Kick-off: mobile arm for wafer carriers

Chip plants want their 300 mm wafer carriers moved between load ports without people lifting them. We will build a six-axis collaborative arm with a camera and a gripper on its hand, standing on a deck between two carriers, to ride on a customer's driverless vehicle.

Targets
- Volume: 600 a year. Mid-priced: cost matters, but accuracy comes first.
- Payload 12 kg at the tool flange, gripper included, at 1300 mm reach. A full carrier weighs up to 8 kg.
- Every joint turns at 100°/s or faster. Repeatability 0.1 mm.
- The gripper closes with 100 N on each side and keeps its carrier when power fails.
- On an emergency stop the arm holds its load. A trapped person can be freed by hand without power.
- It works beside people, to ISO/TS 15066, and must notice contact.
- Sealing IP54.
- The deck fits 1300 x 520 mm of flat vehicle top, which we may drill for M8 bolts. The whole, with two empty carriers, weighs at most 80 kg.
- Parked carriers stay put when the vehicle brakes at 0.3 g.

Interfaces
- Tool face: ISO 9409-1-50-4-M6.
- Carriers: about 330 x 370 mm, 314 mm high at the door frame. The lifting flange is to SEMI E47.1, 142 mm square, its top 332 mm above the base. Three round sockets underneath: two 230 mm apart near the door, the third 185 mm behind them on the centre line.
- The existing control box gives 48 V behind a 20 A fuse, 24 V for logic behind 2 A, a second 24 V behind 2 A that it cuts in a stop, CAN, and single-pair Ethernet for the camera. Typical draw is 300 W.

We have turning, milling and assembly in house. Outside we can call on foundries, forges, moulders, extruders, sheet metal and welding shops, printers, gear cutters and electronics assemblers.

## Design

**Stretched out level with 12 kg**

The shoulder sees the worst case. The payload gives 12 x 9.81 x 1.3 = 153 N m. I estimate 15.5 kg of links and joints beyond the shoulder, centred 0.87 m out, for another 132 N m. That makes about 285 N m. The elbow, with 0.664 m beyond it, gets 78 N m from the payload and about 43 from the forearm and wrist: 121 N m.

The reducer comes first. A planetary gearbox with 3 arc minutes of backlash lets the hand wander 0.00087 x 1300 = 1.1 mm, ten times the repeatability asked. A strain wave cup set has practically no backlash, gives 100 to 1 in one stage and can be hollow, so the wires run down the middle. At 120°/s the rotor then turns at 2000 rpm, and at the elbow's 180°/s at 3000.

One joint size throughout would be cheapest to tool. But a shoulder joint weighs about 8.5 kg and a wrist joint need weigh only 1.8. Three heavy ones at the wrist add 20 kg at 1.2 m, or 236 N m, and the shoulder can't lift that. Six sizes would double the moulds and casting dies. I take three: 146 mm across for base and shoulder, 120 for the elbow, 86 for the wrist.

With a gear efficiency of 70%, the motors give 4.9 x 100 x 0.7 = 343 N m at the shoulder, 168 at the elbow and 29 at each wrist axis. The gears allow averages of 372, 216 and 49, and peaks of 568, 333 and 82. The tool face lies at most 155 mm from the first wrist axis, so 12 kg there asks 18 N m, and about 22 with the hand's own weight.

**One stack, three sizes**

From the output inward, every joint has a flange, a crossed roller bearing, a steel hub with the flexspline, the circular spline, a bearing plate, the motor in its carrier, the brake, two encoder rings and a drive board. One seat in the shell centres circular spline and bearing plate. The rear rotor bearing locates the shaft and the front one floats.

The flexspline's eight M6 screws stand on a 50 mm circle. At 14 kN each and friction of 0.15 they hold 8 x 14 x 25 x 0.15 = 420 N m, short of the 568 peak. Diamond-coated shims double the friction or better.

The T-shaped shells are A356, gravity die cast. Their port chamber is wider than its mouth, so it needs a sand core, which pressure die casting would crush. Milling from solid would turn most of the block into chips. Round parts are turned, and caps are moulded in PC-ABS.

Neighbours join by a skirt over a spigot, held by radial countersunk screws from outside and clocked by a dowel. An axial flange would put its screws outside the 146 mm body. The spigot's threads lie 0.1 mm short of the countersinks, so the screws draw the faces together.

The upper link is a 100 x 3 mm tube, 364 mm long, bonded and pinned to its end fittings. The payload's moment at its middle is 118 N x 0.95 m = 112 N m. That bends it by 112,000 x 364 / (70,000 x 1.08 million) = 0.00054 rad, or 0.5 mm at the hand. A 60 mm tube of the same wall would give 2.5 mm each time a load is picked up. The forearm has less to carry and gets 76 x 3.

**A stop with the load in the air**

A friction brake needs a coil that pulls off its whole spring. I lock the rotor instead: a small solenoid drops a bolt between the three teeth of a star wheel. Its spring is only 1.2 N on the larger joints, and 2 W hold it back. A rigid star would send the shock of a stop through the gear, so the star sits between friction linings under a disc spring. With 270 N, friction of 0.35, two faces and a mean radius of 20.9 mm it slips at 3.9 N m. At the shoulder that holds at least 390 N m, above the load, and with the gear's losses gives way by 390 / 0.7 = 557, about half the 1,080 that the gear may take in an emergency stop.

The price is play. If the bolt first lands on a tooth, the rotor may turn up to 120° before the next one meets it. That is 1.2° at the joint, or 27 mm at full reach. Elbow and wrist add theirs, so the hand may drop about 45 mm. That can crush fingers, however slowly it sinks, so in a stop the drives must raise each joint onto its next tooth before their power goes. For a power failure, more teeth have to be tried.

For freeing someone, base, shoulder and elbow have a release knob under the cap. The wrist can be pushed through its clutches, with 55 / 0.7 = 79 N m. That is about 140 N at the fingers' ends, but far more about the last axis, which runs along the fingers. Its clutch must slip sooner, as far as its load allows.

**Taking hold of a carrier**

Squeezing the flange by friction fails: two sides x 0.3 x 125 N = 75 N, and a full carrier weighs 78. So each finger ends in a grooved shoe that takes the flange's edge from above and below, with a pin in the flange's notch against sliding. One pinion of 6 mm pitch radius drives both jaws; 1.5 N m / 6 mm shared by two gives 125 N each. The shoes open from 70 to 152 mm, 10 more than the flange. At 100 N, with the groove 285 mm below the carriage, each size 15 rail bears 29 N m, half of what it may. The motor has a holding brake.

The ledges lie 454 mm under the tool face, and a carrier's centre about 165 mm lower. A full carrier held out level would ask 78 N x 0.73 m = 57 N m of a wrist that lasts at 29. Carriers therefore travel hanging, as wafers should.

**Between two carriers**

The shoulder joint reaches 280 mm sideways and the carriers begin about 200 mm from the middle, so it has to pass over them. Their door frames top out 349 mm above the vehicle. The 275 mm pedestal puts the shoulder axis at 450 and the joint's underside at 377, leaving 28 mm. The pedestal is a 200 x 5 mm extruded tube between a cast foot and a turned head.

The deck is 10 mm aluminium, about 15 kg. Steel of that thickness would weigh 43 and break the mass limit. Each carrier stands on three round-headed pins. An empty one has its centre of gravity about 50 mm towards the door and 160 up, so on the pins alone it tips at 30 / 160 = 0.19 g. Two rest pads under the door's edge raise that to 0.5 g.

**Wires and assembly**

Up to seven wires run from board to board through the hollow shafts and take each joint's twist inside a PTFE liner. The gripper's supply must be cut in a stop while the logic's 24 V stays on, so it has its own cable outside, strapped to the links with a loop at each axis. That loop can snag, and behind the pedestal it hangs about 105 mm beyond the deck. An eighth wire through the hollow shafts must bring this supply to the hand instead, which costs each drive board a terminal and the base socket, whose eight pins are all taken, a ninth.

Joints are built and tested as modules, then stacked from the deck upward. The wires are plugged through the open ends, and rims and caps close the joints. Three screws open a joint for service. The gripper goes on as a finished unit with a dowel and four radial screws.

**Against the brief**

- Payload and reach: met at the flange, and with a carrier only while it hangs; 285 of 343 N m at the shoulder, 121 of 168 at the elbow, 22 of 29 at the wrist. A full carrier leaves 4 kg for the gripper, which has yet to be weighed.
- Speed: to be tested. The joints are geared for 120°/s or more, but the shoulder's full torque would then take 4.9 N m x 209 rad/s = 1,024 W, and the supply gives 960. At the 100°/s asked, the level load takes 285 / 70 x 175 rad/s = about 710 W before the motor's losses. Above that the drives must cap the shoulder's power.
- Repeatability: to be tested. The output encoder has 32 pole pairs; read to 14 bits each, they resolve 0.016 mm at full reach.
- Grip: met, 125 N a side; the brake and the shoes' form keep the carrier.
- Holding in a stop: partly missed, with the drop of about 45 mm. The joint must also move slightly at start-up to free its bolt.
- Freeing by hand: possible but slow, since a cap must come off first, and the gripper's brake has no hand release. I count this as partly missed. Each knob sits too deep for fingers and needs a pull cord behind a sealed flap that opens without tools, and the gripper's brake a hand lever. Someone must hold the arm up while a cord is pulled, or it sinks onto the person trapped.
- Contact: sensed from motor current and the difference between the encoders; to be tested to ISO/TS 15066.
- IP54: the arm's joints and hand have seals, to be tested. The hollow pedestal opens into the base, so sealant closes the four seams from the deck up to there. At the gripper, splashes that enter the jaw slots would reach the board along the motor's shaft and round its plate. A 6 x 16 x 5 mm shaft seal in the plate, and sealant between plate, housing and motor, keep them out. Still missed at the jaws: their slots are open to splashes and dust, and a trial must show whether grease protects rails and rack. If it doesn't, sealing strips must close the slots.
- Deck: met, 1176 x 464 mm on the 1300 x 520 allowed, with holes for ten M8 bolts, though the gripper's cable hangs past it. Mass: met by estimate, 70 of 80 kg: 33 for the arm, 27 for deck, nests and pedestal, 10 for gripper and empty carriers.
- Braking at 0.3 g: met by estimate for an empty carrier; a full one is to be tested.
- Tool face: met, four M6 threads on a 50 mm circle round a 31.5 mm recess. Draw of 300 W: to be tested; each 24 V line is wired for a load of 1.5 A, under its 2 A fuse. Price: not costed; dies, moulds and bought parts must first be priced for 600 arms a year.

Two limits remain for the controller. The arm meets the deck before the shoulder's range ends, and none of the six axes has a hard stop of its own, so their turns must be counted.

Three things hold up the release, and the model that follows still lacks what the first two will change:

1. Learn how long the control box leaves the drives on, then try stops, stars with more teeth and clutches under load.
2. Redraw caps, gripper brake and gripper wiring.
3. Test the seals, and the gripper's greased rails and rack in splashes and dust.

design.py (build123d, millimetres) builds the pieces and their assembly, and ends with product, the parts list, where each made piece names the folder of its shop programs. Its other words: bodies: what moves as one, the first standing still; joins: how the copies of a body hold; joints: a tree, each at 0 in the pose drawn; stops: copies that meet at the end of a range; couples: gears, screws, belts and cables; order: each copy with the way it comes from, and how far; show: about six seconds of the product at work; stands: false if it is held, hung or bolted down; mounted: what a wall, door or bench holds; yearly: how many are made in a year; spec: the ratings, loads, sizes and flows of such a product; drives: what moves each axis; tools: tool points with their payload; harnesses: wires and cables with their ends, holds and runs, cut to length; tolerances: datums, sizes and fits that matter, by piece. Part 1 of 4:

FILE: design.py
"""Six-axis collaborative arm (12 kg, 1300 mm) with camera and gripper, on a pedestal between two wafer carriers."""

import math
from collections import defaultdict
from dataclasses import dataclass
from typing import NamedTuple

from build123d import *


# ---------------------------------------------------------------- axes and pose
SHOULDER_HEIGHT = 165.2  # J2 above the mounting face
UPPER_ARM = 636.1  # J2 to J3
FOREARM = 557.9  # J3 to J4
ELBOW_OFFSET = 55.7  # the forearm's centre line from the output face of J3
FLANGE_REACH = 113.2  # J5 to the tool face
YAW, LEAN, CAMERA_TURN = 45, 27.5, 225

# ---------------------------------------------------------------- fits and threads
SLIP, SPIGOT_PLAY = 0.02, 0.04  # off the radius of a pilot, and of a coupling's spigot
PRESS, HUB_PRESS = 0.015, 0.01  # on the radius of a pressed pin, and off that of the brake hub, which is pressed on cold
CENTRING = 0.01  # on the radius of a bore that centres gear, motor or a sliding bearing ring
GEAR_BANDS = {70: (0.025, 0.032), 110: (0.03, 0.038), 135: (0.03, 0.04)}  # tolerances of bearing plate and shell's seat on a gear's diameter, about h7 in H7
DRAW = 0.1  # a coupling's threads lie so much short of its countersinks, and the screws draw its faces together
SEAT = 0.005  # on the radius of a bearing seat, k5
BOND, TUBE_BOND = 0.05, 0.15  # glue lines in a turned seat and in a drawn tube
LEAD = 0.5  # lead-in chamfer
EDGE = 0.3  # broken edge
STRETCH = 0.9  # off the radius of a rubber band that holds by its own pull
SHIM = 0.2  # diamond-coated friction shim
WASHER = 0.5  # sealing washer
PITCH = {2.5: 0.45, 3: 0.5, 4: 0.7, 5: 0.8, 6: 1, 8: 1.25, 10: 1.5}
CLEARANCE = {2.5: 2.9, 3: 3.4, 4: 4.5, 5: 5.5, 6: 6.6, 8: 9, 10: 11}
CAP_HEAD = {2.5: (4.5, 2), 3: (5.5, 2.5), 4: (7, 3), 5: (8.5, 4), 6: (10, 5), 8: (13, 6), 10: (16, 8)}  # ISO 4762: head, key
FLAT_KEY = {3: 2, 4: 2.5, 5: 3, 6: 4}  # ISO 10642 and ISO 7380
SINK = 2.24  # head of ISO 10642, in diameters
SUNK = 0.2  # a countersunk head lies so far under the face

# ---------------------------------------------------------------- joint modules
RATIO = 100
SEAM_SLANT = 22  # of the shell's open end
RIM_LOW, RIM_WALL, RIM_LIP = 4.5, 5.5, 3  # the rim's height over the port, its wall and its two lips
RIM_SQUEEZE = 0.6  # the cap presses the rim so far, 12% at its lowest
BAND_WALL = 1.5
CAP_WALL, CAP_DRAFT, CAP_WELL = 2, 1, 7.4
CAP_FIELD, CAP_FIELD_DEPTH = 50, 0.6  # the sunken round field in the wrist's caps
BOARD, DRIVE_BOARD = 1.6, 2
CHIP_GAP = 1.4  # from an encoder ring to the board
POST_ANGLES = (90, 210, 330)
PLATE_SCREW_ANGLES = (30, 170, 270)
SOLENOID_ANGLE, LEAD_ANGLE, PORT_TERMINAL_TURN = 135, 270, 35
POST_FLATS, POST_STUD = 5.5, 6
BOLT_STROKE, BOLT_EDGE, RELEASE_ROD = 3.5, 0.1, 2
STAR_TEETH, STAR_UNDERCUT, TOOTH_EDGE = 3, 16, 0.15
NUT_Z, NUT_THICK, NUT_PITCH = 0.5, 2.5, 0.75  # the clutch's nut, over the rear bearing
PRESSURE_PLATE, LINING, COLLAR = 1, 0.5, 1.4


class Gear(NamedTuple):
    """Strain wave cup set with a hollow wave generator"""
    size: int
    d: float
    width: float
    circle: float
    screw: int
    cup: float
    boss: float
    bore: float
    boss_circle: float
    lasting: int
    peak: int
    momentary: int  # in an emergency stop
    grams: tuple


class Roller(NamedTuple):
    """Bolted crossed roller bearing"""
    bore: int
    d: int
    width: int
    race: float
    count: int
    inner_circle: float
    outer_circle: float
    screw: int
    grams: tuple


class Motor(NamedTuple):
    """Frameless 48 V torque motor"""
    d: int
    stack: int
    coil: float
    gap: float
    bore: int
    rim: float
    slots: int
    torque: float
    amps: float
    grams: tuple


class Ball(NamedTuple):
    """Sealed thin section ball bearing"""
    bore: int
    d: int
    width: int
    grams: int


class Stack(NamedTuple):
    """Hollow shaft, brake, encoders and board"""
    name: str
    tube: int
    tube_foot: int
    tube_bore: int
    seal: tuple  # outer diameter, width
    support: Ball
    rear: Ball
    hub: tuple  # thread, across flats
    nut: tuple  # diameter, across flats
    disc: int  # the clutch's friction faces
    star: tuple  # tip radius, thickness, width of a tooth
    spring: tuple  # outer diameter, fitted height
    solenoid: tuple  # length, width, height
    bolt: tuple  # diameter, height of its axis, length of the release knob
    bolt_spring: float  # newtons
    ring: tuple  # outer radius of the output ring, both radii of the motor ring, thickness
    tracks: tuple  # pole pairs and pole width of the output ring, and of the motor ring
    posts: tuple  # circle radius, lower post, upper post
    board: float
    board_bore: float
    notch: float  # radius to which the wire notches reach


class Coupling(NamedTuple):
    """A skirt over a spigot, with a circle of radial countersunk screws and a dowel that clocks it."""
    r: float
    skirt: float
    wall: float
    depth: float
    screw: int
    length: int
    count: int
    dowel: int

    @property
    def fit(self):
        return self.r - self.skirt

    @property
    def bore(self):
        return self.fit - self.wall


@dataclass
class Module:
    """One size of joint. z runs along its axis from the output face to the cap; the port for the neighbour looks along +x."""
    name: str
    output: Coupling
    port: Coupling
    port_x: float
    port_z: float
    wall: float
    web: float
    band: float
    hub: float
    plate: float
    seam: float
    rim_slant: float
    cap_round: float
    gear: Gear
    roller: Roller
    motor: Motor
    front: Ball
    stack: Stack
    lengths: dict
    cam_screw: int
    spring: tuple  # thickness and free height of the brake's disc spring
    bush: float  # outer diameter of the grommet that grips the wires

    def __post_init__(self):
        self.r = self.output.r
        self.room = self.r - self.wall
        self.teeth = self.gear.size * 2.54 / 2  # pitch radius
        self.z_roller = self.output.depth + self.web
        self.z_hub = self.z_roller + self.roller.width
        self.z_cup = self.z_hub + self.hub
        self.z_spline = self.z_cup + self.gear.cup
        self.z_plate = self.z_spline + self.gear.width
        self.z_carrier = self.z_plate + self.plate
        self.z_stator = self.z_plate + self.front.width + 2 + self.motor.coil
        self.z_roof = self.z_stator + self.motor.stack + self.motor.coil + 1
        self.z_rear = self.z_roof + 1
        self.z_top = self.z_rear + self.stack.rear.width
        self.z_deck = self.z_top + (BRAKE_PLATE if self.stack is WRIST_STACK else 0)
        self.z_support = self.z_stator + self.motor.stack - 0.5 - self.stack.support.width
        self.z_spring = self.z_top + NUT_Z + NUT_THICK
        self.z_pressure = self.z_spring + self.stack.spring[1]
        self.z_star = self.z_pressure + PRESSURE_PLATE + LINING
        self.z_collar = self.z_star + self.stack.star[1] + LINING
        self.z_end = self.z_collar + COLLAR  # of rotor shaft and brake hub
        self.z_board = self.z_deck + self.stack.posts[1]
        self.z_well = self.z_board + DRIVE_BOARD + self.stack.posts[2]
        self.z_cap = self.z_well + CAP_WALL + WASHER + 1.7
        self.z_band = self.output.depth + 1.3
        self.collar = self.front.bore / 2 + 1.2
        self.cam_circle = (self.stack.seal[0] + self.front.bore) / 2
        self.lead_z = self.z_roof + 0.1 - self.motor.coil / 2


BRAKE_PLATE, BRAKE_PLATE_R, PLATE_LUG, PLATE_SCREW_R = 3, 27, 7, 20.5
ARM_STACK = Stack("Arm", tube=25, tube_foot=22, tube_bore=20, seal=(38, 7), support=Ball(25, 37, 7, 22), rear=Ball(30, 42, 7, 26), hub=(35, 33), nut=(44, 41), disc=48,
                  star=(28, 3, 7.5), spring=(48, 1.2), solenoid=(18, 16, 12), bolt=(5, 7, 1.5), ring=(17.2, 21, 28, 2.5), tracks=((32, 1.5), (64, 1.28)),
                  bolt_spring=1.2, posts=(40, 15, 25), board=52, board_bore=6.5, notch=42)
WRIST_STACK = Stack("Wrist", tube=15, tube_foot=14, tube_bore=12, seal=(21, 3), support=Ball(15, 21, 4, 4), rear=Ball(20, 27, 4, 6), hub=(24, 22.5), nut=(30, 28), disc=34,
                    star=(21.6, 2, 6), spring=(33, 0.7), solenoid=(14, 11, 7), bolt=(3, 3.5, 0), ring=(14.5, 15, 22, 2), tracks=((32, 1.28), (32, 2)),
                    bolt_spring=0.35, posts=(32.5, 10, 15), board=36.5, board_bore=5, notch=30)
DOWEL_DEPTH, DOWEL_LENGTH = 5, 8  # in a spigot's end
LARGE_FACE = Coupling(73, 5, 8, 13, 5, 12, 12, 4)
MEDIUM_FACE = Coupling(60, 5, 8, 13, 5, 12, 8, 4)
SMALL_FACE = Coupling(43, 3.5, 5.5, 8, 3, 8, 8, 3)
NECK_FACE = MEDIUM_FACE._replace(r=56)  # upper arm to J3
ELBOW_FACE = MEDIUM_FACE._replace(r=47)  # elbow to forearm
LARGE = Module("Large", LARGE_FACE, LARGE_FACE, port_x=76, port_z=106, wall=4.5, web=8, band=11, hub=14, plate=4, seam=180, rim_slant=12, cap_round=12,
               gear=Gear(40, 135, 17, 120, 6, 28.6, 64, 32, 50, 372, 568, 1080, (850, 340, 420)), roller=Roller(55, 120, 15, 85, 8, 65, 105, 5, (631, 369)),
               motor=Motor(100, 32, 6, 75, 62, 2.5, 24, 4.9, 20, (544, 355, 334)), front=Ball(65, 80, 7, 66), stack=ARM_STACK,
               lengths=dict(roller=18, output=35, cup=20, spline=35, cam=12, solenoid=8), cam_screw=4, spring=(0.7, 1.7), bush=17)
MEDIUM = Module("Medium", MEDIUM_FACE, NECK_FACE, port_x=66, port_z=76, wall=4, web=7, band=10, hub=13, plate=4, seam=158, rim_slant=12, cap_round=10,
                gear=Gear(32, 110, 14, 100, 5, 23.8, 52, 26, 40, 216, 333, 647, (445, 178, 220)), roller=Roller(35, 95, 15, 66, 8, 45, 83, 4, (371, 249)),
                motor=Motor(85, 23, 5.5, 63, 51, 2.2, 18, 2.4, 15, (291, 170, 191)), front=Ball(55, 68, 7, 48), stack=ARM_STACK,
                lengths=dict(roller=18, output=30, cup=16, spline=30, cam=12, solenoid=8), cam_screw=4, spring=(0.6, 1.55), bush=15)
SMALL = Module("Small", SMALL_FACE, SMALL_FACE, port_x=44, port_z=62, wall=4, web=4, band=8, hub=7, plate=3, seam=106, rim_slant=17, cap_round=4,
               gear=Gear(20, 70, 7.5, 62, 3, 21.3, 32, 16, 24, 49, 82, 147, (130, 56, 70)), roller=Roller(20, 70, 12, 41.5, 6, 28, 57, 3, (205, 85)),
               motor=Motor(50, 14, 4, 35, 26, 1.6, 18, 0.42, 2.8, (69, 43, 49)), front=Ball(30, 37, 4, 8), stack=WRIST_STACK,
               lengths=dict(roller=14, output=20, cup=10, spline=20, cam=8, solenoid=5), cam_screw=2.5, spring=(0.4, 0.95), bush=11)
BUNDLE = {"Large": 5.8, "Medium": 3.6, "Small": 3.6, "Tool": 2.5}  # across the wires in the hollow shafts
GUIDE_BORE = 13  # J1's wires turn freely in its flange, and are held in the base

# ---------------------------------------------------------------- links
UPPER_TUBE, FORE_TUBE, TUBE_WALL = 100, 76, 3
TUBE_LAP, TUBE_PIN, TUBE_PIN_Z = 28, 6, 14  # bonded spigot and the dowels through it
FITTING_WALL = 4.5
UPPER_ROOT, UPPER_NECK, FORE_ROOT, FORE_NECK = 92, 38, 58, 45  # lengths of the end fittings
UPPER_TUBE_LENGTH = UPPER_ARM - LARGE.port_x - MEDIUM.port_x - UPPER_ROOT - UPPER_NECK
ELBOW_X, ELBOW_WALL = 62, 5
FORE_TUBE_LENGTH = FOREARM - ELBOW_X - SMALL.port_x - FORE_ROOT - FORE_NECK
STRAP_WIDTH, STRAP_WALL, OUTER_CABLE = 24, 2, 4.6
CLIP_BASE, CLIP_WALL, CLIP_EYE = 13, 1.2, 3.5  # bond-on cable clip

# ---------------------------------------------------------------- deck, pedestal and foot
DECK, DECK_Y = (1176, 464, 10), -107  # on this stand the arm meets the deck before the ends of J2's range
DECK_BOLTS = ((118, 80), (118, -107), (118, -294), (574, 80), (574, -294))  # and their mirror images, all clear of the nests
NEST, NEST_X, NEST_THICK = 420, 350, 6
CORNER, CORNER_LEG, CORNER_THICK = 118, 26, 15
NEST_TOP = DECK[2] + CORNER_THICK + NEST_THICK
NEST_PINS = ((-80, -115), (-80, 115), (105, 0))  # from the carrier's middle
NEST_PIN, NEST_PIN_HEIGHT, NEST_PIN_SHANK = 12, 13, 8
NEST_PADS, NEST_PAD, PAD_GAP = ((-130, -100), (-130, 100)), 16, 0.2  # under the door's edge: an empty carrier bears 0.5 g of braking
CARRIER_X, CARRIER_LIFT, POD_SHIFT = 362, 4, 26
CARRY_LIFT = 66
PEDESTAL, PEDESTAL_WALL, PEDESTAL_HEIGHT = 200, 5, 275
PEDESTAL_FOOT, PEDESTAL_CIRCLE, FOOT_THICK, HEAD_THICK, PEDESTAL_LAP = 248, 226, 12, 16, 22
MOUNT = DECK[2] + PEDESTAL_HEIGHT
BASE, BASE_CIRCLE, BASE_LUG, BASE_BORE = 196, 170, 14, 140  # bolt circle, lug and bore
BASE_HEIGHT = SHOULDER_HEIGHT - LARGE.port_z
BASE_SOCKET = Rot(0, 0, 90) * Pos(82, 0, 24) * Rot(0, 90, 0)
P_CLIP, P_CLIP_EYE, P_CLIP_TAB = Pos(63.5, 0, 40) * Rot(180, 0, 0), (-10, 0, 4), 2
EARTH = Rot(0, 0, 135) * P_CLIP

# ---------------------------------------------------------------- tool head and camera, from the output face of J6
TOOL_Z = SMALL.port_z - FLANGE_REACH
TOOL_CIRCLE, TOOL_BOSS, TOOL_BOSS_HEIGHT, TOOL_RECESS, TOOL_RECESS_DEPTH = 50, 63, 6.5, 31.5, 6.2  # ISO 9409-1-50-4-M6
HEAD_Z = TOOL_Z + TOOL_BOSS_HEIGHT + 5
HEAD_BORE, HEAD_CIRCLE, HEAD_FLAT = 62, 70.5, 41.2
HEAD_CORD, HEAD_PILOT = 1, 2.5  # the O-ring and the pilot of the tool flange
LIGHT_RING = (39, 41, 10)  # radii and height
TOOL_BOARD, TOOL_BOARD_CIRCLE, TOOL_BOARD_Z = 60, 50, HEAD_Z + HEAD_PILOT + 3
TOOL_BOARD_ANGLES = (70, 180, 290)
BUTTON_ANGLES, TOOL_SOCKET_ANGLE, BUTTON_Z = (55, 90, 125), 250, -19
CAMERA_COVER, CAMERA_ROUND = (107, 58, 55), 10
CAMERA_PLATE, CAMERA_AXIS, CAMERA_WINDOW = 6, 75, 25
CAMERA = Pos(HEAD_FLAT, 0, -1 - CAMERA_COVER[0] / 2) * Rot(0, 90, 0)  # x runs toward the work, z outward

# ---------------------------------------------------------------- gripper, from the tool face
SPACER, SPACER_LENGTH, DISC, DISC_THICK = 64, 60, 100, 14
GRIPPER_TOP = -SPACER_LENGTH - DISC_THICK
GRIPPER_FACE = Coupling(DISC / 2, (DISC - SPACER) / 2, 8.5, 10, 4, 25, 4, 4)  # the disc is a skirt over the spacer's end
GRIPPER_JOINT, SPACER_END = Pos(0, 0, -SPACER_LENGTH) * Rot(180, 0, 0), -SPACER_LENGTH - GRIPPER_FACE.depth
TOOL_SCREW_SUNK = 27
GRIPPER_NECK, GRIPPER_BODY, GRIPPER_ROUND, GRIPPER_WALL = 66, (100, 86), 7, 3
FLARE_TOP, FLARE_BOTTOM = -102, -132
PLATE_TOP, PLATE_BOTTOM, GRIPPER_BOTTOM = -143, -149, -174
COVER_SCREWS, PLATE_SCREWS = ((-43, 0), (43, 0)), ((18, 36), (-18, -36))
GRIPPER_SCREWS = COVER_SCREWS + PLATE_SCREWS
GRIPPER_CIRCLE, GRIPPER_ROOF, GRIPPER_DOWEL_ANGLE = 44, 6, 22.5
GRIPPER_BOARD, GRIPPER_BOARD_SCREWS, GRIPPER_BOARD_Z = (68, 46), ((-29, -18), (29, 18), (-29, 18), (29, -18)), PLATE_TOP + 3
RAIL_Y, RAIL_LENGTH, RAIL_HEIGHT, CARRIAGE_X = 23, GRIPPER_BODY[0], 16, -20.5
RAIL, CARRIAGE = (15, 10), (58.8, 32, 12)  # size 15 profile rail with the long carriage
PINION_MODULE, PINION_TEETH = 0.6, 20
PINION_R = PINION_MODULE * PINION_TEETH / 2
JAW_Z, JAW_THICK, JAW_FOOT = PLATE_BOTTOM - RAIL_HEIGHT, 6, (-45, 7)
JAW_RIB, JAW_POST, JAW_END = (-5, 7.2, -184), (10, 28, 11), -215
JAW_TRAVEL = (0, 41)  # the shoes stand 70 to 152 apart
FINGER_THICK, FINGER_OUT, FINGER_TOP, FINGER_SHOULDER, FINGER_STEP, FINGER_TIP = 10, 63, -178, -206, -308, -460
FINGER_BLADE, SHOE_NOSE, SHOE_HEIGHT = 36, 35, 24
SHOE_LENGTH, SHOE_FLOOR, SHOE_SEAT, SHOE_BACK = 124, 43, 52, 56
SHOE_LEDGE, SHOE_GROOVE, SHOE_SCREWS = 6, 8, (12, 20)  # from the finger's tip, which passes 4.5 over a carrier's door frame
NOTCH_PIN, NOTCH_PIN_LENGTH, NOTCH_PIN_X = 4, 20, 40.4
FINGER_SCREWS, FINGER_DOWELS, FINGER_DOWEL = ((19, -192), (19, -202)), ((19, -184), (19, -210)), 4


# ================================================================ modelling helpers
UP = (Align.CENTER, Align.CENTER, Align.MIN)
DOWN = (Align.CENTER, Align.CENTER, Align.MAX)
OVER = Rot(180, 0, 0)


class Holes(NamedTuple):
    """Like holes. Each place lies on the face, its z pointing out of it."""
    name: str
    places: list
    d: float
    depth: float
    kind: str = "drill"  # or tap, ream
    blind: bool = False
    counterbore: tuple = ()  # diameter, depth
    countersink: float = 0
    fine: float = 0  # pitch, if not coarse

    @property
    def pitch(self):
        return self.fine or PITCH[self.d]

    @property
    def drill(self):
        """Diameter and full depth of the drilled hole."""
        if self.kind == "tap":
            return round(self.d - self.pitch, 2), self.depth + 1.6 * self.pitch * self.blind
        if self.kind == "ream":
            return round(self.d) - 0.25, self.depth + 0.6 * self.blind
        return self.d, self.depth


def cut_holes(patterns):
    """Cuts hole patterns into the part that is being built."""
    for holes in patterns:
        d, depth = holes.drill
        corners = [(0, EDGE)]
        if holes.counterbore:
            wide, deep = holes.counterbore
            corners += [(wide / 2, EDGE), (wide / 2, -deep), (holes.d / 2, -deep)]
        elif holes.countersink:
            corners += [(holes.countersink / 2 + EDGE, EDGE), (holes.d / 2, (holes.d - holes.countersink) / 2)]
        else:
            corners += [(holes.d / 2, EDGE)]
        corners += [(holes.d / 2, -holes.depth)]
        if depth > holes.depth:
            corners += [(d / 2, -holes.depth), (d / 2, -depth)]
        corners += [(0, -depth - 0.3 * d * holes.blind)]
        tool = revolve(half_section(*corners), Axis.Z, mode=Mode.PRIVATE)
        with Locations(*holes.places):
            add(tool, mode=Mode.SUBTRACT)


def outline(plane, *corners):
    """A closed sketch. A third number at a corner is its chamfer, or its radius if negative."""
    with BuildSketch(plane) as sketch:
        Polygon(*[corner[:2] for corner in corners], align=None)
        for u, v, size in (corner for corner in corners if len(corner) == 3):
            vertex = sketch.vertices().sort_by_distance((u, v, 0))[0]
            chamfer(vertex, size) if size > 0 else fillet(vertex, -size)
    return sketch.sketch


def half_section(*corners):
    return outline(Plane.XZ, *corners)


def ring_section(inner, outer, z0, z1, edge=EDGE):
    return half_section(*[(r, z, edge) if edge else (r, z) for r, z in ((inner, z0), (outer, z0), (outer, z1), (inner, z1))])


def turned(section, holes=()):
    """A half section revolved about z, then drilled."""
    with BuildPart() as piece:
        revolve(section, Axis.Z)
        cut_holes(holes)
    return piece.part


def at_angles(r, z, angles, up=True):
    return [Rot(0, 0, angle) * Pos(r, 0, z) * (Location() if up else OVER) for angle in angles]


def bolt_circle(circle, z, count, up=True, start=0.0):
    return at_angles(circle / 2, z, [start + 360 * k / count for k in range(count)], up)


def radial(r, z, angles):
    return [Rot(0, 0, angle) * Pos(r, 0, z) * Rot(0, 90, 0) for angle in angles]


def on_face(points, z, up=True):
    return [Pos(x, y, z) * (Location() if up else OVER) for x, y in points]


def countersunk(name, places, screw, depth):
    return Holes(name, places, CLEARANCE[screw], depth, countersink=SINK * screw + 2 * SUNK)


def coupling_places(face, r, short=0.0):
    return radial(r, face.depth / 2 + 0.9 - short, [(k + 0.5) * 360 / face.count for k in range(face.count)])


def dowel_place(face, z):
    return Pos(face.fit - face.wall / 2, 0, z)


def skirt_holes(face, frame=Location()):
    return countersunk("radial screws", [frame * place for place in coupling_places(face, face.r)], face.screw, face.skirt + 0.5)


def skirt_dowel(face, through=0.0):
    return Holes("clocking dowel", [dowel_place(face, face.depth) * OVER], face.dowel + 0.03, through or DOWEL_LENGTH - DOWEL_DEPTH + 0.5, "ream", not through)


def spigot_holes(face, frame):
    return [Holes("radial threads", [frame * place for place in coupling_places(face, face.fit, DRAW)], face.screw, face.wall + 0.5, "tap"),
            Holes("clocking dowel", [frame * dowel_place(face, face.depth - 0.3)], face.dowel, DOWEL_DEPTH, "ream", True)]


def spigot_corners(face, z):
    """From the root of a spigot over its end into its bore."""
    return (face.fit - SPIGOT_PLAY, z), (face.fit - SPIGOT_PLAY, z + face.depth - 0.3, LEAD), (face.bore, z + face.depth - 0.3)


def port_frame(j):
    return Pos(j.port_x, 0, j.port_z) * Rot(0, 90, 0)


def seam_frame(j):
    """The slanted plane between shell and rim."""
    return Pos(j.r, 0, j.seam) * Rot(0, -SEAM_SLANT, 0)


def cap_frame(j):
    """The slanted plane between rim and cap."""
    return Pos(j.r, 0, j.seam + RIM_LOW) * Rot(0, -j.rim_slant, 0)


# ================================================================ joint modules: made pieces
def shell_holes(j):
    bearing, gear = j.roller, j.gear
    bearing_thread = j.lengths["roller"] - bearing.width + bearing.screw + 0.4 + 1.5 * PITCH[bearing.screw]
    spline_thread = j.lengths["spline"] - gear.width - 2 * j.plate + 1.5 * PITCH[gear.screw]
    return [Holes("bearing threads", bolt_circle(bearing.outer_circle, j.z_hub, bearing.count, False), bearing.screw, bearing_thread, "tap", True),
            Holes("spline threads", bolt_circle(gear.circle, j.z_spline, 12, start=15), gear.screw, spline_thread, "tap", True),
            *spigot_holes(j.port, port_frame(j))]


def shell_bore(j):
    """The machined inside of a shell, from the output end up. One seat centres both the circular spline and the motor's bearing plate."""
    web, cup, seat = j.roller.race / 2 + 2, j.teeth + 0.6, j.gear.d / 2 + CENTRING
    return [(j.roller.d / 2 + SLIP, j.z_roller, LEAD), (j.roller.d / 2 + SLIP, j.z_hub), (web, j.z_hub), (web, j.z_cup - 1), (cup, j.z_cup - 1),
            (cup, j.z_spline), (seat, j.z_spline), (seat, j.z_carrier - 1), (j.room, j.z_carrier - 1 + j.room - seat)]


def port_room(j, reach):
    """The cored room in the port. It opens into the barrel above the gear, where the wires pass."""
    wide = j.port.r - 0.5 - j.wall
    with BuildPart() as room:
        section = half_section((0, -0.42 * j.port_x), (wide, -0.42 * j.port_x), (wide, -3.5 - wide + j.port.bore), (j.port.bore, -3.5), (j.port.bore, reach), (0, reach))
        add(port_frame(j) * revolve(section, Axis.Z, mode=Mode.PRIVATE))
        Cylinder(j.gear.d / 2 + 4.5, j.z_carrier - 1, align=UP, mode=Mode.SUBTRACT)
    return room.part


def make_shell(j):
    """T-shaped casting: barrel, side port with its spigot, and the seats of bearing and gear."""
    neck, band_top = j.r - BAND_WALL, j.z_band + j.band
    with BuildPart() as shell:
        revolve(half_section((0, j.z_roller), (neck, j.z_roller, LEAD), (neck, band_top), (j.r, band_top), (j.r, j.seam + 1), (0, j.seam + 1)), Axis.Z)
        stub = half_section((0, -j.port_x), (j.port.r - 0.5, -j.port_x), (j.port.r - 0.5, 0), *spigot_corners(j.port, 0)[:2], (0, j.port.depth - 0.3))
        add(port_frame(j) * revolve(stub, Axis.Z, mode=Mode.PRIVATE))
        revolve(ring_section(neck, neck + 20, 0, band_top, 0), Axis.Z, mode=Mode.SUBTRACT)
        (mouth, low, lead), *bore = shell_bore(j)
        revolve(half_section((0, low), (mouth + lead, low), (mouth, low + lead), *bore, (j.room, j.seam + 1), (0, j.seam + 1)), Axis.Z, mode=Mode.SUBTRACT)
        add(port_room(j, j.port.depth), mode=Mode.SUBTRACT)
        split(bisect_by=Plane(seam_frame(j)), keep=Keep.BOTTOM)
        cut_holes(shell_holes(j))
    return shell.part


def output_seal_room(j):
    """The X-ring's cord, and the inner radius and the floor of its rebate."""
    cord = o_ring_cord(j) + 0.5
    return cord, j.r - BAND_WALL - 0.2 - 1.25 * cord, j.z_roller - 0.88 * cord


def output_flange_section(j):
    face, bush, pilot, boss = j.output, j.bush / 2, j.roller.bore / 2 - SLIP, j.roller.race / 2 - 2
    neck, web, (_, rebate, floor) = j.r - BAND_WALL - 0.2, j.z_roller - 0.6, output_seal_room(j)
    return half_section((bush, face.depth, LEAD), (face.fit, face.depth), (face.fit, 0, 1.35 * o_ring_cord(j)), (j.r, 0, EDGE), (j.r, j.z_band - 0.3, EDGE), (neck, j.z_band - 0.3),
                        (neck, floor, EDGE), (rebate, floor), (rebate, web), (boss, web), (boss, j.z_roller - SHIM), (pilot, j.z_roller - SHIM), (pilot, j.z_roller + 2, LEAD),
                        (bush, j.z_roller + 2))


def output_flange_holes(j):
    return [Holes("output screws", bolt_circle(j.roller.inner_circle, j.output.depth, 8, False, 22.5), CLEARANCE[j.gear.screw], j.web),
            skirt_dowel(j.output, j.web), skirt_holes(j.output)]


def make_output_flange(j):
    return turned(output_flange_section(j), output_flange_holes(j))


def output_hub_section(j):
    s, lower, upper, rim = j.stack, j.roller.bore / 2 - SLIP, j.gear.bore / 2 - SLIP, j.roller.inner_circle / 2 + j.gear.screw
    low, high = j.z_hub + SHIM, j.z_cup - SHIM
    return half_section((s.tube_bore / 2, j.z_hub - 3), (lower, j.z_hub - 3, LEAD), (lower, low), (rim, low, EDGE), (rim, high, EDGE), (upper, high),
                        (upper, j.z_cup + 2.5, EDGE), (s.tube_foot / 2 + SLIP, j.z_cup + 2.5, EDGE), (s.tube_foot / 2 + SLIP, j.z_hub - 1), (s.tube_bore / 2, j.z_hub - 1))


def output_hub_holes(j):
    return [Holes("output threads", bolt_circle(j.roller.inner_circle, j.z_cup - SHIM, 8, start=22.5), j.gear.screw, j.hub, "tap"),
            Holes("flexspline threads", bolt_circle(j.gear.boss_circle, j.z_cup - SHIM, 8), j.gear.screw, j.hub + 3, "tap")]


def make_output_hub(j):
    """Joins flexspline, bearing and hollow shaft"""
    return turned(output_hub_section(j), output_hub_holes(j))


def ring_lip(s):
    """The arm's output ring reaches inward over the hollow shaft's end, so thick."""
    return 1 if s is ARM_STACK else 0


def hollow_shaft_section(j, stock=0.0):
    """The thin foot gives way when the output bearing tilts; the ground part runs in the seal and the support bearing."""
    s, low, step, high = j.stack, j.z_hub - 1, j.z_plate - 5, j.z_board - CHIP_GAP - ring_lip(j.stack)
    bore, foot, r = s.tube_bore / 2, s.tube_foot / 2, s.tube / 2 - CENTRING + stock
    return half_section((bore, low, EDGE), (foot, low, EDGE), (foot, step), (r, step + r - foot), (r, high, EDGE + stock), (bore, high, EDGE))


def make_hollow_shaft(j):
    """Brings the output's angle up to the board and guards the wires from the rotor"""
    return turned(hollow_shaft_section(j))


def bearing_plate_section(j):
    """The rear bearing locates the rotor; the front one slides in this seat, 0.2 short of the lip."""
    seat, rim, pilot, top = j.front.d / 2 + CENTRING, j.gear.d / 2 - SEAT, j.motor.d / 2 + BOND - SLIP, j.z_plate + j.front.width + 1.2
    return half_section((seat, j.z_plate, EDGE), (rim, j.z_plate, EDGE), (rim, j.z_carrier, EDGE), (pilot, j.z_carrier), (pilot, j.z_carrier + 1.2, EDGE),
                        (seat + 4, j.z_carrier + 1.2), (seat + 4, top, EDGE), (seat - 1.2, top), (seat - 1.2, top - 1), (seat, top - 1))


def bearing_plate_holes(j):
    return [Holes("spline screws", bolt_circle(j.gear.circle, j.z_carrier, 12, start=15), CLEARANCE[j.gear.screw], j.plate)]


def make_bearing_plate(j):
    """Shuts the gear's grease in and carries the rotor's front bearing"""
    return turned(bearing_plate_section(j), bearing_plate_holes(j))


def motor_carrier_section(j):
    bore, outer, rim, seat = j.motor.d / 2 + BOND, j.motor.d / 2 + 2.5, j.gear.d / 2, j.stack.rear.d / 2 - SEAT
    shoulder, flange, room = j.z_stator + j.motor.stack, j.z_carrier + j.plate, j.motor.d / 2 - j.motor.rim + 0.8
    return half_section((bore, j.z_carrier, EDGE), (rim, j.z_carrier, EDGE), (rim, flange, LEAD), (outer, flange), (outer, j.z_top, LEAD), (seat, j.z_top, EDGE),
                        (seat, j.z_rear), (seat - 1.2, j.z_rear), (seat - 1.2, j.z_roof), (room, j.z_roof), (room, shoulder), (bore, shoulder))


def solenoid_frame(s):
    """x runs outward from the solenoid's nose, z = 0 is its foot."""
    return Rot(0, 0, SOLENOID_ANGLE) * Pos(s.star[0] + 1, 0, 0)


def solenoid_ears(s):
    return [(s.solenoid[0] / 2 - 1, side * (s.solenoid[1] / 2 + 3.2)) for side in (-1, 1)]


def post_holes(j, depth):
    """Threads for the posts and the solenoid."""
    ears = [solenoid_frame(j.stack) * place for place in on_face(solenoid_ears(j.stack), j.z_deck)]
    return Holes("post and solenoid threads", at_angles(j.stack.posts[0], j.z_deck, POST_ANGLES) + ears, 3, depth, "tap")


def motor_carrier_holes(j):
    roof = j.z_top - j.z_roof
    plate = Holes("plate threads", at_angles(PLATE_SCREW_R, j.z_top, PLATE_SCREW_ANGLES), 3, roof, "tap")
    return [Holes("spline screws", bolt_circle(j.gear.circle, j.z_carrier, 12, False, 15), CLEARANCE[j.gear.screw], j.plate),
            plate if j.stack is WRIST_STACK else post_holes(j, roof),
            Holes("way out for the leads", [lead_hole(j)], j.motor.coil + 2, j.motor.rim + 2.5, blind=True)]


def make_motor_carrier(j):
    """Holds the stator and the rear bearing"""
    return turned(motor_carrier_section(j), motor_carrier_holes(j))


def rotor_shaft_section(j, stock=0.0):
    """stock: what is ground off the three bearing seats."""
    s, low, magnets, shoulder = j.stack, j.z_plate - 2, j.z_stator - 2, j.z_support + j.stack.support.width
    front, seat, rear = j.front.bore / 2 + SEAT + stock, j.motor.bore / 2 - SLIP, s.rear.bore / 2 + SEAT + stock
    bore, support, relief = s.tube / 2 + 0.5, s.support.d / 2 - SEAT - stock, s.support.d / 2 - 1.2
    mouth = [(support, j.z_support, EDGE), (s.seal[0] / 2, j.z_support), (s.seal[0] / 2, low, EDGE)] if s.seal[0] > s.support.d else [(support, low, EDGE + stock)]
    return half_section(*mouth, (j.collar, low, EDGE), (j.collar, j.z_plate), (front, j.z_plate), (front, magnets, EDGE + stock), (seat, magnets),
                        (seat, magnets + j.motor.stack + 4, LEAD), (rear + 1.2 - stock, magnets + j.motor.stack + 4), (rear + 1.2 - stock, j.z_rear), (rear, j.z_rear),
                        (rear, j.z_end, EDGE + stock), (bore, j.z_end), (bore, shoulder + 0.5), (relief, shoulder + 0.5), (relief, shoulder), (support, shoulder))


def rotor_shaft_holes(j):
    depth = j.lengths["cam"] - j.cam_screw + 1.5 * PITCH[j.cam_screw]
    return [Holes("wave generator threads", bolt_circle(j.cam_circle, j.z_plate - 2, 4, False), j.cam_screw, depth, "tap", True)]


def make_rotor_shaft(j):
    """Steel, so that it grows with its bearings; it carries wave generator, magnets, brake and motor encoder"""
    return turned(rotor_shaft_section(j), rotor_shaft_holes(j))


def two_flats(d, across):
    with BuildSketch() as section:
        Circle(d / 2)
        Rectangle(across, 2 * d, mode=Mode.INTERSECT)
    return section.sketch


def brake_hub_section(j):
    """z = 0 stands on the rear bearing."""
    s, bore, collar, top = j.stack, j.stack.rear.bore / 2 - HUB_PRESS, j.z_collar - j.z_top, j.z_end - j.z_top
    return half_section((bore, 0, EDGE), (bore + 1.3, 0), (bore + 1.3, NUT_Z), (s.hub[0] / 2, NUT_Z, LEAD), (s.hub[0] / 2, collar),
                        (s.disc / 2 - SLIP, collar), (s.disc / 2 - SLIP, top), (bore, top))


def cut_flats(across, height):
    """Cuts two flats, up to that height, into the part that is being built."""
    with PolarLocations(across / 2, 2):
        Box(across, across, height, align=(Align.MIN, Align.CENTER, Align.MIN), mode=Mode.SUBTRACT)


def hub_flats(j):
    return j.stack.hub[1], j.z_star - j.z_top


def make_brake_hub(j):
    """A thread for the nut, two flats that drive the pressure plate, and a collar that is the clutch's other face and the motor ring's seat"""
    with BuildPart() as hub:
        revolve(brake_hub_section(j), Axis.Z)
        cut_flats(*hub_flats(j))
    return hub.part


def make_brake_nut(s, stock=0.0):
    """Bears the disc spring. It is set to the slip torque on a bench, and locked"""
    with BuildPart() as nut:
        extrude(two_flats(*s.nut), NUT_THICK)
        Hole(s.hub[0] / 2 - stock)
    return nut.part


def make_pressure_plate(s):
    """Keyed to the hub's flats, so that no friction reaches spring and nut"""
    with BuildPart() as plate:
        with BuildSketch():
            Circle(s.disc / 2)
        extrude(amount=PRESSURE_PLATE)
        extrude(two_flats(s.hub[0] + 0.3, s.hub[1] + 0.25), PRESSURE_PLATE, mode=Mode.SUBTRACT)
    return plate.part


def make_brake_star(s):
    """The solenoid's bolt drops between its three teeth, whose undercut flanks can't push it out"""
    # At 3000 rpm a gap takes 5 ms to pass. The bolt holds once it is 0.3 in, and its spring drives it through the whole stroke in 4 ms.
    (reach, thick, wide), slope = s.star, math.tan(math.radians(STAR_UNDERCUT))
    tip, deep = reach - 0.4, BOLT_STROKE + 0.5
    tooth = outline(Plane.XY, (tip - deep, deep * slope - wide / 2), (tip, -wide / 2, -TOOTH_EDGE), (tip, wide / 2, -TOOTH_EDGE), (tip - deep, wide / 2 - deep * slope))
    with BuildPart() as star:
        with BuildSketch() as blank:
            Circle(reach - BOLT_STROKE)
            with PolarLocations(0, STAR_TEETH, SOLENOID_ANGLE + 180 / STAR_TEETH):
                add(tooth)
            fillet([v for v in blank.vertices() if abs(math.hypot(v.X, v.Y) - reach + BOLT_STROKE) < 0.01 and abs(v.Y) > 0.01], 0.5)
            Circle(s.hub[0] / 2 + 0.1, mode=Mode.SUBTRACT)
        extrude(amount=thick)
    return star.part


def notched_disc(s, bore):
    """Outline of the board, with notches for the bus, the brake's and the motor's leads."""
    with BuildSketch() as disc:
        Circle(s.board)
        Circle(bore, mode=Mode.SUBTRACT)
        for angle, width in ((0, 13), (SOLENOID_ANGLE + 30, 6), (LEAD_ANGLE, 11)):
            with PolarLocations(s.board, 1, angle):
                RectangleRounded(2 * (s.board - s.notch) if width > 6 else 10, width, 2.5, mode=Mode.SUBTRACT)
    return disc.sketch


def brake_plate_holes(j):
    return [countersunk("plate screws", at_angles(PLATE_SCREW_R, j.z_deck, PLATE_SCREW_ANGLES), 3, BRAKE_PLATE), post_holes(j, BRAKE_PLATE)]


def make_brake_plate(j):
    """Widens the small motor's roof by lugs for solenoid and posts; the driver passes between them to the spline screws"""
    with BuildPart() as plate:
        with BuildSketch(Plane.XY.offset(j.z_top)):
            Circle(BRAKE_PLATE_R)
            for place in post_holes(j, BRAKE_PLATE).places:
                x, y, _ = place.position
                SlotCenterPoint((0.8 * x, 0.8 * y), (x, y), PLATE_LUG)
            Circle(j.stack.nut[0] / 2 + 0.8, mode=Mode.SUBTRACT)
        extrude(amount=BRAKE_PLATE)
        cut_holes(brake_plate_holes(j))
    return plate.part


def make_drive_board(s):
    """Servo drive with the three encoder chips on its underside"""
    with BuildPart() as board:
        extrude(notched_disc(s, s.board_bore), DRIVE_BOARD)
        cut_holes([Holes("posts", at_angles(s.posts[0], DRIVE_BOARD, POST_ANGLES), 3.2, DRIVE_BOARD)])
    return board.part


def cap_radius(j, z):
    """The cap is flush with the shell at its lowest point, and narrows by its draft."""
    lowest = j.seam + RIM_LOW - 2 * j.r * math.tan(math.radians(j.rim_slant))
    return j.r - (z - lowest) * math.tan(math.radians(CAP_DRAFT))


def cap_body(j, inset):
    """The cap's outer form with its three screw wells, drawn in by inset."""
    low, top, floor = j.seam - j.r, j.z_cap - inset, j.z_well + CAP_WALL - inset
    with BuildPart() as body:
        revolve(half_section((0, low), (cap_radius(j, low) - inset, low), (cap_radius(j, top) - inset, top, inset - j.cap_round), (0, top)), Axis.Z)
        with Locations(*at_angles(j.stack.posts[0], floor, POST_ANGLES)):
            Cone(CAP_WELL / 2 + 0.8 * inset, CAP_WELL / 2 + 0.8 * inset + 0.3, 3, align=UP, mode=Mode.SUBTRACT)
        if j is SMALL:
            with Locations((0, 0, top - CAP_FIELD_DEPTH)):
                Cone(CAP_FIELD / 2 - 1.5, CAP_FIELD / 2, CAP_FIELD_DEPTH, align=UP, mode=Mode.SUBTRACT)
    return body.part


def make_cap(j):
    with BuildPart() as cap:
        add(cap_body(j, 0))
        add(cap_body(j, CAP_WALL), mode=Mode.SUBTRACT)
        split(bisect_by=Plane(cap_frame(j)), keep=Keep.TOP)
        cut_holes([Holes("cap screws", at_angles(j.stack.posts[0], j.z_well + CAP_WALL, POST_ANGLES), CLEARANCE[3], CAP_WALL)])
    return cap.part


def make_rim(j):
    """Light rubber gasket and bumper: one lip stands in the shell, the other in the cap. It is drawn unsqueezed."""
    inner, low, high = j.r - RIM_WALL, j.seam - j.r, j.z_cap
    with BuildPart() as rim:
        for foot, head, below, above in ((j.r, j.r, 0, RIM_SQUEEZE), (j.room - 0.1, j.room - 0.1, -RIM_LIP, -1),
                                         (cap_radius(j, low) - CAP_WALL - 0.1, cap_radius(j, high) - CAP_WALL - 0.1, 1, RIM_LIP)):
            with BuildPart():
                revolve(half_section((inner, low), (foot, low), (head, high), (inner, high)), Axis.Z)
                split(bisect_by=Plane(seam_frame(j)).offset(below), keep=Keep.TOP)
                split(bisect_by=Plane(cap_frame(j)).offset(above), keep=Keep.BOTTOM)
    return rim.part


def make_band(inner, outer, width):
    """A ring cut from rubber tube."""
    with BuildPart() as band:
        Cylinder(outer, width, align=UP)
        Hole(inner)
    return band.part


def make_joint_band(j):
    """Bonded to the shell; it covers the turning gap without rubbing."""
    return make_band(j.r - BAND_WALL + BOND, j.r, j.band)


def make_seam_band(face):
    """Covers the screws at a link's end. It is drawn unstretched, so its bore lies in the metal"""
    return make_band(face.r - STRETCH, face.r + BAND_WALL, face.depth + 1)


# ================================================================ joint modules: bought pieces
def o_ring_cord(j):
    return 1 if j is SMALL else 1.5


def make_circular_spline(j):
    g = j.gear
    section = half_section((j.teeth + 0.05, j.z_spline), (g.d / 2, j.z_spline, 1.35 * o_ring_cord(j)), (g.d / 2, j.z_plate, EDGE), (j.teeth + 0.05, j.z_plate))
    return turned(section, [Holes("screws", bolt_circle(g.circle, j.z_plate, 12, start=15), CLEARANCE[g.screw], g.width)])


def cup_boss(j):
    return round(0.168 * j.teeth, 1)


def make_flexspline(j):
    g, r, t, low = j.gear, j.teeth - 0.2, 0.02 * j.teeth, j.z_cup
    section = half_section((g.bore / 2, low, EDGE), (g.boss / 2, low), (g.boss / 2, low + 0.5), (r - 0.3, low + 0.5, -4 * t), (r - 0.3, j.z_spline - 1), (r, j.z_spline), (r, j.z_plate - 0.5),
                           (r - 0.3 - t, j.z_plate - 0.5), (r - 0.3 - t, low + 0.5 + t, -3 * t), (g.boss / 2, low + 0.5 + t), (g.boss / 2, low + cup_boss(j)), (g.bore / 2, low + cup_boss(j)))
    return turned(section, [Holes("screws", bolt_circle(g.boss_circle, low + cup_boss(j), 8), CLEARANCE[g.screw], cup_boss(j))])


def make_wave_generator(j):
    """Cam and flexible bearing; the oval of a few tenths is drawn round"""
    r, race, top, face, bore = 0.98 * j.teeth - 0.6, 0.84 * j.teeth, j.z_plate - 0.6, j.z_plate - 2, j.stack.tube / 2 + 1.5
    web, dish = face - j.cam_screw, j.cam_circle / 2 + j.cam_screw + 1
    section = half_section((bore, web), (dish, web), (dish, j.z_spline), (r, j.z_spline, LEAD), (r, top), (race + 1.5, top), (race + 1.5, top - 1.5), (race - 1.5, top - 1.5),
                           (race - 1.5, top), (j.collar + SLIP, top), (j.collar + SLIP, face), (bore, face))
    return turned(section, [Holes("screws", bolt_circle(j.cam_circle, face, 4), CLEARANCE[j.cam_screw], j.cam_screw)])


def make_roller_outer_ring(j):
    b = j.roller
    holes = Holes("screws", bolt_circle(b.outer_circle, j.z_roller, b.count, False), CLEARANCE[b.screw], b.width, counterbore=(CAP_HEAD[b.screw][0] + 1, b.screw + 0.4))
    return turned(ring_section(b.race / 2 + 0.03, b.d / 2, j.z_roller, j.z_hub, LEAD), [holes])


def make_roller_inner_ring(j):
    b = j.roller
    holes = Holes("screws", bolt_circle(b.inner_circle, j.z_hub, 8, start=22.5), CLEARANCE[j.gear.screw], b.width)
    return turned(ring_section(b.bore / 2, b.race / 2, j.z_roller, j.z_hub, LEAD), [holes])


def make_ball_outer_ring(b):
    with BuildPart() as ring:
        revolve(ring_section((b.bore + b.d) / 4 + 0.03, b.d / 2, 0, b.width), Axis.Z)
        with Locations((0, 0, b.width / 2)):
            Torus((b.bore + b.d) / 4, (b.d - b.bore) / 8 + 0.03, mode=Mode.SUBTRACT)
    return ring.part


def make_ball_inner_ring(b):
    """The row of balls is drawn as one bead on it"""
    with BuildPart() as ring:
        revolve(ring_section(b.bore / 2, (b.bore + b.d) / 4, 0, b.width), Axis.Z)
        with Locations((0, 0, b.width / 2)):
            Torus((b.bore + b.d) / 4, (b.d - b.bore) / 8)
    return ring.part


def make_stator(m):
    """Lamination stack with the coil ends on both faces."""
    with BuildPart() as stator:
        revolve(ring_section(m.gap / 2 + 1.3, m.d / 2 - m.rim, -m.coil, m.stack + m.coil, 0.3 * m.coil), Axis.Z)
        with PolarLocations((m.gap + m.d) / 4, m.slots):
            Box(m.d / 4, 1, 4 * m.stack, mode=Mode.SUBTRACT)
        revolve(ring_section(m.gap / 2, m.d / 2, 0, m.stack), Axis.Z)
    return stator.part


def make_rotor(m):
    return turned(ring_section(m.bore / 2, m.gap / 2 - 0.6, -2, m.stack + 2))


def make_shaft_seal(s):
    r, (d, width) = s.tube / 2, s.seal
    wall = (d / 2 - r) / 4
    return turned(half_section((r, 0), (r + wall, 0), (r + 1.5 * wall, width - 1.2), (d / 2 - wall, width - 1.2), (d / 2 - wall, 0), (d / 2, 0), (d / 2, width, EDGE), (r + wall, width), (r, 1)))


def make_corner_ring(r, z, cord, side=1):
    """An O-ring that a chamfer squeezes by a fifth into the corner at r, z. side: 1 outside r, -1 inside."""
    with BuildPart() as ring:
        with Locations((0, 0, z + 0.4 * cord)):
            Torus(r + side * 0.4 * cord, cord / 2)
    return ring.part


def make_o_ring(j):
    return make_corner_ring(j.gear.d / 2, j.z_spline, o_ring_cord(j), -1)


def make_coupling_ring(j):
    return make_corner_ring(j.output.fit, 0, o_ring_cord(j))


def make_output_seal(j):
    """A greased X-ring on the output flange, squeezed 12% against the shell's end; it closes the turning gap. Drawn as fitted."""
    cord, inner, low = output_seal_room(j)
    outer, high, waist, lobe = inner + cord, j.z_roller, 0.12 * cord, -0.1 * cord
    r, z = (inner + outer) / 2, (low + high) / 2
    return turned(half_section((inner, low, lobe), (r, low + waist), (outer, low, lobe), (outer - waist, z), (outer, high, lobe), (r, high - waist), (inner, high, lobe), (inner + waist, z)))


def make_disc_spring(j):
    """As fitted: its bore stands on the nut, and its rim lifts the pressure plate."""
    (d, high), bore, thick = j.stack.spring, j.stack.hub[0] / 2 + 0.15, j.spring[0]
    return turned(half_section((bore, 0), (bore + 0.5, 0), (d / 2, high - thick), (d / 2, high), (d / 2 - 0.5, high), (bore, thick)))


def make_lining(s):
    return turned(ring_section(s.hub[0] / 2 + 0.3, s.disc / 2, 0, LINING, 0))


def make_shim(bore, d, circle, screw, start):
    return turned(ring_section(bore / 2 + 0.1, d / 2, 0, SHIM, 0), [Holes("screws", bolt_circle(circle, SHIM, 8, start=start), CLEARANCE[screw], SHIM)])


def make_bearing_shim(j):
    return make_shim(j.roller.bore, j.roller.inner_circle + 2 * j.gear.screw, j.roller.inner_circle, j.gear.screw, 22.5)


def make_cup_shim(j):
    return make_shim(j.gear.bore, j.gear.boss, j.gear.boss_circle, j.gear.screw, 0)


def make_solenoid(s):
    (length, width, height), (bolt, axis, knob) = s.solenoid, s.bolt
    nose = [Pos(0, 0, axis) * Rot(0, -90, 0)]
    with BuildPart() as body:
        Box(length, width, height, align=(Align.MIN, Align.CENTER, Align.MIN))
        fillet(body.edges().filter_by(Axis.X).group_by(Axis.Z)[-1], 1.5)
        with BuildSketch():
            with Locations((solenoid_ears(s)[0][0], 0)):
                SlotCenterToCenter(width + 6.4, 6.4, rotation=90)
        extrude(amount=2)
        cut_holes([Holes("ears", on_face(solenoid_ears(s), 2), CLEARANCE[3], 2), Holes("guide", nose, bolt + 0.1, length - 2)])
        if knob:
            cut_holes([Holes("release rod", nose, RELEASE_ROD + 0.4, length)])
    return body.part


def make_brake_bolt(s):
    """Drawn in, as it stands under power. On J1 to J3 a knob under the cap pulls it by hand; the wrist can be pushed through its clutches."""
    length, (bolt, axis, knob) = s.solenoid[0], s.bolt
    r, rod, neck = bolt / 2, RELEASE_ROD / 2, length + BOLT_STROKE + knob
    tail = [(rod, length - 2), (rod, neck), (r, neck, EDGE), (r, neck + knob, EDGE), (0, neck + knob)] if knob else [(0, length - 2)]
    with BuildPart() as pin:
        revolve(outline(Plane((0, 0, axis), (0, 1, 0), (0, 0, -1)), (0, -0.3), (r, -0.3, BOLT_EDGE), (r, length - 2, EDGE), *tail), Axis((0, 0, axis), (1, 0, 0)))
    return pin.part


def make_motor_encoder_ring(s):
    """It lies on the brake hub's collar, centred by its rim, and carries no load. z = 0 is the deck."""
    _, inner, outer, thick = s.ring
    top = s.posts[1] - CHIP_GAP
    seat = top - thick - 0.5
    return turned(half_section((inner, seat), (s.disc / 2, seat), (s.disc / 2, seat - 0.6), (outer, seat - 0.6), (outer, top), (inner, top)))


def make_output_encoder_ring(s):
    top, bore, lip = s.posts[1] - CHIP_GAP, s.tube / 2, ring_lip(s)
    inside = [(s.tube_bore / 2 + 0.1, top), (s.tube_bore / 2 + 0.1, top - lip), (bore, top - lip)] if lip else [(bore, top)]
    return turned(half_section((bore, top - s.ring[3], 0.2), (s.ring[0], top - s.ring[3], 0.2), (s.ring[0], top), *inside))


def make_liner(j):
    return turned(ring_section(j.stack.tube_bore / 2 - 0.5, j.stack.tube_bore / 2 + 0.04, j.z_hub - 3, j.z_board - CHIP_GAP, 0))


def make_sleeve(d, bore, length, squeeze=0.2):
    """Grommet for a hole of d, which squeezes it. Its flange lies on z = 0."""
    r = d / 2 + squeeze
    return turned(half_section((bore / 2, 1, EDGE), (r + 1, 1), (r + 1, 0), (r, 0), (r, -length, EDGE), (bore / 2, -length, EDGE)))


def make_cable_bush(j, bus):
    """Slit; it grips the wires in the output flange."""
    return make_sleeve(j.bush, BUNDLE[bus], j.web + 3)


def make_board_grommet(j, bus):
    """Slit; it grips the wires in the board, so that no twist reaches their ends and they can't rub on its edge."""
    return make_sleeve(2 * j.stack.board_bore, BUNDLE[bus], DRIVE_BOARD + 0.8)


def lead_hole(j):
    return radial(j.motor.d / 2 + 2.5, j.lead_z + 0.7, [LEAD_ANGLE])[0]


def make_lead_grommet(j):
    return make_sleeve(j.motor.coil + 2, j.motor.coil + 0.8, j.motor.rim + 2)


def make_sealing_washer():
    return turned(ring_section(1.5, 3.25, 0, WASHER, 0))

def make_post(length):
    with BuildPart() as post:
        with BuildSketch():
            RegularPolygon(POST_FLATS / 2, 6, major_radius=False, rotation=30)
        extrude(amount=length)
        Cylinder(1.5, POST_STUD, align=DOWN)
        cut_holes([Holes("thread", [Pos(0, 0, length)], 3, POST_STUD)])
    return post.part


# ================================================================ links
def fitting_section(face, tube, length):
    """A skirt that flows into the tube's diameter and ends in a spigot."""
    r, spigot, start = tube / 2, tube / 2 - TUBE_WALL - TUBE_BOND, face.depth + 2
    bore, run = spigot - FITTING_WALL, length - start
    ease = min(0.12 * run, 6)
    blend = round(1.6 * ease * (run - 2 * ease) / (face.r - r))
    land = start + ease + (run - 2 * ease) * (face.wall - 1) / (face.fit - 1 - bore)  # behind the shoulder that takes the dowel
    return half_section((face.fit, 0, LEAD), (face.r, 0, EDGE), (face.r, start + ease, -blend), (r, length - ease, -blend), (r, length), (spigot, length),
                        (spigot, length + TUBE_LAP, 1), (bore, length + TUBE_LAP, LEAD), (bore, length - ease), (face.bore, land), (face.bore, face.depth), (face.fit, face.depth))


def fitting_holes(face, tube, length):
    return [skirt_holes(face), skirt_dowel(face), Holes("dowels", radial(tube / 2 - TUBE_WALL, length + TUBE_PIN_Z, (45, 225)), TUBE_PIN, FITTING_WALL + 0.5, "ream")]


def make_fitting(face, tube, length):
    return turned(fitting_section(face, tube, length), fitting_holes(face, tube, length))


def tube_section(d, length):
    return ring_section(d / 2 - TUBE_WALL, d / 2, 0, length)


def tube_holes(d, length):
    return [Holes("dowels", radial(d / 2, TUBE_PIN_Z, (45, 225)) + radial(d / 2, length - TUBE_PIN_Z, (135, 315)), TUBE_PIN, TUBE_WALL + 0.5, "ream")]


def make_tube(d, length):
    return turned(tube_section(d, length), tube_holes(d, length))


ELBOW_PORT = Pos(ELBOW_X, 0, -ELBOW_OFFSET) * Rot(0, 90, 0)


def elbow_body(hollow=False):
    """Round sections that fan out from the inner corner, from the face of J3 to the forearm."""
    first, last, count = MEDIUM_FACE, ELBOW_FACE, 8
    with BuildPart() as body:
        for k in range(count + 1):
            ease = (1 - math.cos(math.pi * k / count)) / 2
            r = first.r + (last.r - first.r) * ease
            wall = {0: first.r - first.bore, 1: 7, count - 1: 7, count: last.r - last.bore}.get(k, ELBOW_WALL) if hollow else 0
            middle = ELBOW_X + (ELBOW_OFFSET - ELBOW_X) * ease
            with BuildSketch(Pos(ELBOW_X, 0, 0) * Rot(0, -90 * k / count, 0) * Pos(-middle, 0, 0)):
                Circle(r - wall)
        loft()
    return body.part


def elbow_holes():
    return spigot_holes(MEDIUM_FACE, Location()) + spigot_holes(ELBOW_FACE, ELBOW_PORT)


def make_elbow():
    with BuildPart() as elbow:
        add(elbow_body())
        add(elbow_body(hollow=True), mode=Mode.SUBTRACT)
        for face, frame in ((MEDIUM_FACE, Location()), (ELBOW_FACE, ELBOW_PORT)):
            add(frame * revolve(half_section(*spigot_corners(face, 0), (face.bore, 0)), Axis.Z, mode=Mode.PRIVATE))
        cut_holes(elbow_holes())
    return elbow.part


def strap_eye(tube):
    return tube / 2 + STRAP_WALL + OUTER_CABLE / 2


def make_strap(tube):
    """Webbing round the tube, with an eye for the gripper's cable on +x."""
    with BuildPart() as strap:
        with BuildSketch():
            Circle(tube / 2 + STRAP_WALL)
            with Locations((strap_eye(tube), 0)):
                Circle(OUTER_CABLE / 2 + 1.5)
                Circle(OUTER_CABLE / 2, mode=Mode.SUBTRACT)
            Circle(tube / 2, mode=Mode.SUBTRACT)
        extrude(amount=STRAP_WIDTH / 2, both=True)
    return strap.part


def make_cable_clip():
    """The cable runs along x"""
    with BuildPart() as clip:
        with BuildSketch():
            RectangleRounded(CLIP_BASE, CLIP_BASE, 2)
        extrude(amount=CLIP_WALL - 0.2)
        with BuildSketch(Plane.YZ):
            with Locations((0, CLIP_EYE)):
                Circle(OUTER_CABLE / 2 + CLIP_WALL)
                Rectangle(OUTER_CABLE + 2 * CLIP_WALL, CLIP_EYE, align=(Align.CENTER, Align.MAX))
                Circle(OUTER_CABLE / 2, mode=Mode.SUBTRACT)
        extrude(amount=4, both=True)
    return clip.part


def make_buckle(tube):
    """Round ratchet knob with its tail."""
    r = tube / 2 + STRAP_WALL
    with BuildPart() as buckle:
        revolve(ring_section(r, r + 2, -4, 4, 0), Axis.Z, math.degrees(32 / r))
        with BuildSketch(Plane.YZ.offset(r - 3)):
            Circle(9)
        extrude(amount=9)
        fillet(buckle.edges().sort_by(Axis.X)[-1], 2)
        Cylinder(r, STRAP_WIDTH, mode=Mode.SUBTRACT)
    return buckle.part


# ================================================================ deck, pedestal and foot
NESTS = [Pos(0, DECK_Y, 0) * Rot(0, 0, turn) * Pos(NEST_X, 0, 0) for turn in (0, 180)]
CORNERS = [Rot(0, 0, 90 * k) * Pos(-NEST / 2, -NEST / 2, 0) for k in range(4)]
CORNER_SCREWS = ((CORNER - 20, CORNER_LEG / 2), (CORNER_LEG / 2, CORNER - 20))
PEDESTAL_ANGLES = range(0, 360, 45)


def nest_screw_places(z):
    return [corner * place for corner in CORNERS for place in on_face(CORNER_SCREWS, z)]


DECK_SOCKET = Pos(-100, 105, DECK[2])


def deck_holes():
    thick = DECK[2]
    return [Holes("vehicle bolts", on_face([(side * x, y) for x, y in DECK_BOLTS for side in (-1, 1)], thick), CLEARANCE[8], thick),
            Holes("pedestal threads", bolt_circle(PEDESTAL_CIRCLE, thick, 8, start=22.5), 8, thick, "tap"),
            Holes("nest threads", [nest * place for nest in NESTS for place in nest_screw_places(thick)], 6, thick, "tap"),
            Holes("socket thread", [DECK_SOCKET], 10, thick, "tap", fine=0.75)]


def make_deck():
    with BuildPart() as deck:
        with BuildSketch():
            with Locations((0, DECK_Y)):
                RectangleRounded(*DECK[:2], 8)
        extrude(amount=DECK[2])
        cut_holes(deck_holes())
    return deck.part


def nest_plate_holes():
    pins = [(x + CARRIER_X - NEST_X, y) for x, y in NEST_PINS + NEST_PADS]
    return [countersunk("nest screws", nest_screw_places(NEST_THICK), 6, NEST_THICK), Holes("pins", on_face(pins, NEST_THICK), NEST_PIN_SHANK, NEST_THICK, "ream")]


def make_nest_plate():
    with BuildPart() as plate:
        with BuildSketch():
            RectangleRounded(NEST, NEST, 5)
        extrude(amount=NEST_THICK)
        cut_holes(nest_plate_holes())
    return plate.part


def nest_corner_holes():
    return [Holes("nest screws", on_face(CORNER_SCREWS, CORNER_THICK), CLEARANCE[6], CORNER_THICK)]


def make_nest_corner():
    with BuildPart() as corner:
        extrude(outline(Plane.XY, (0, 0, -5), (CORNER, 0, -2), (CORNER, CORNER_LEG, -2), (CORNER_LEG, CORNER_LEG, -10), (CORNER_LEG, CORNER, -2), (0, CORNER, -2)), CORNER_THICK)
        cut_holes(nest_corner_holes())
    return corner.part


def nest_pin_section(d=NEST_PIN, high=NEST_PIN_HEIGHT, crown=4):
    shank = NEST_PIN_SHANK / 2 + PRESS
    return half_section((0, 0.5 - NEST_THICK), (shank, 0.5 - NEST_THICK, LEAD), (shank, 0), (d / 2, 0), (d / 2, high, -crown), (0, high))
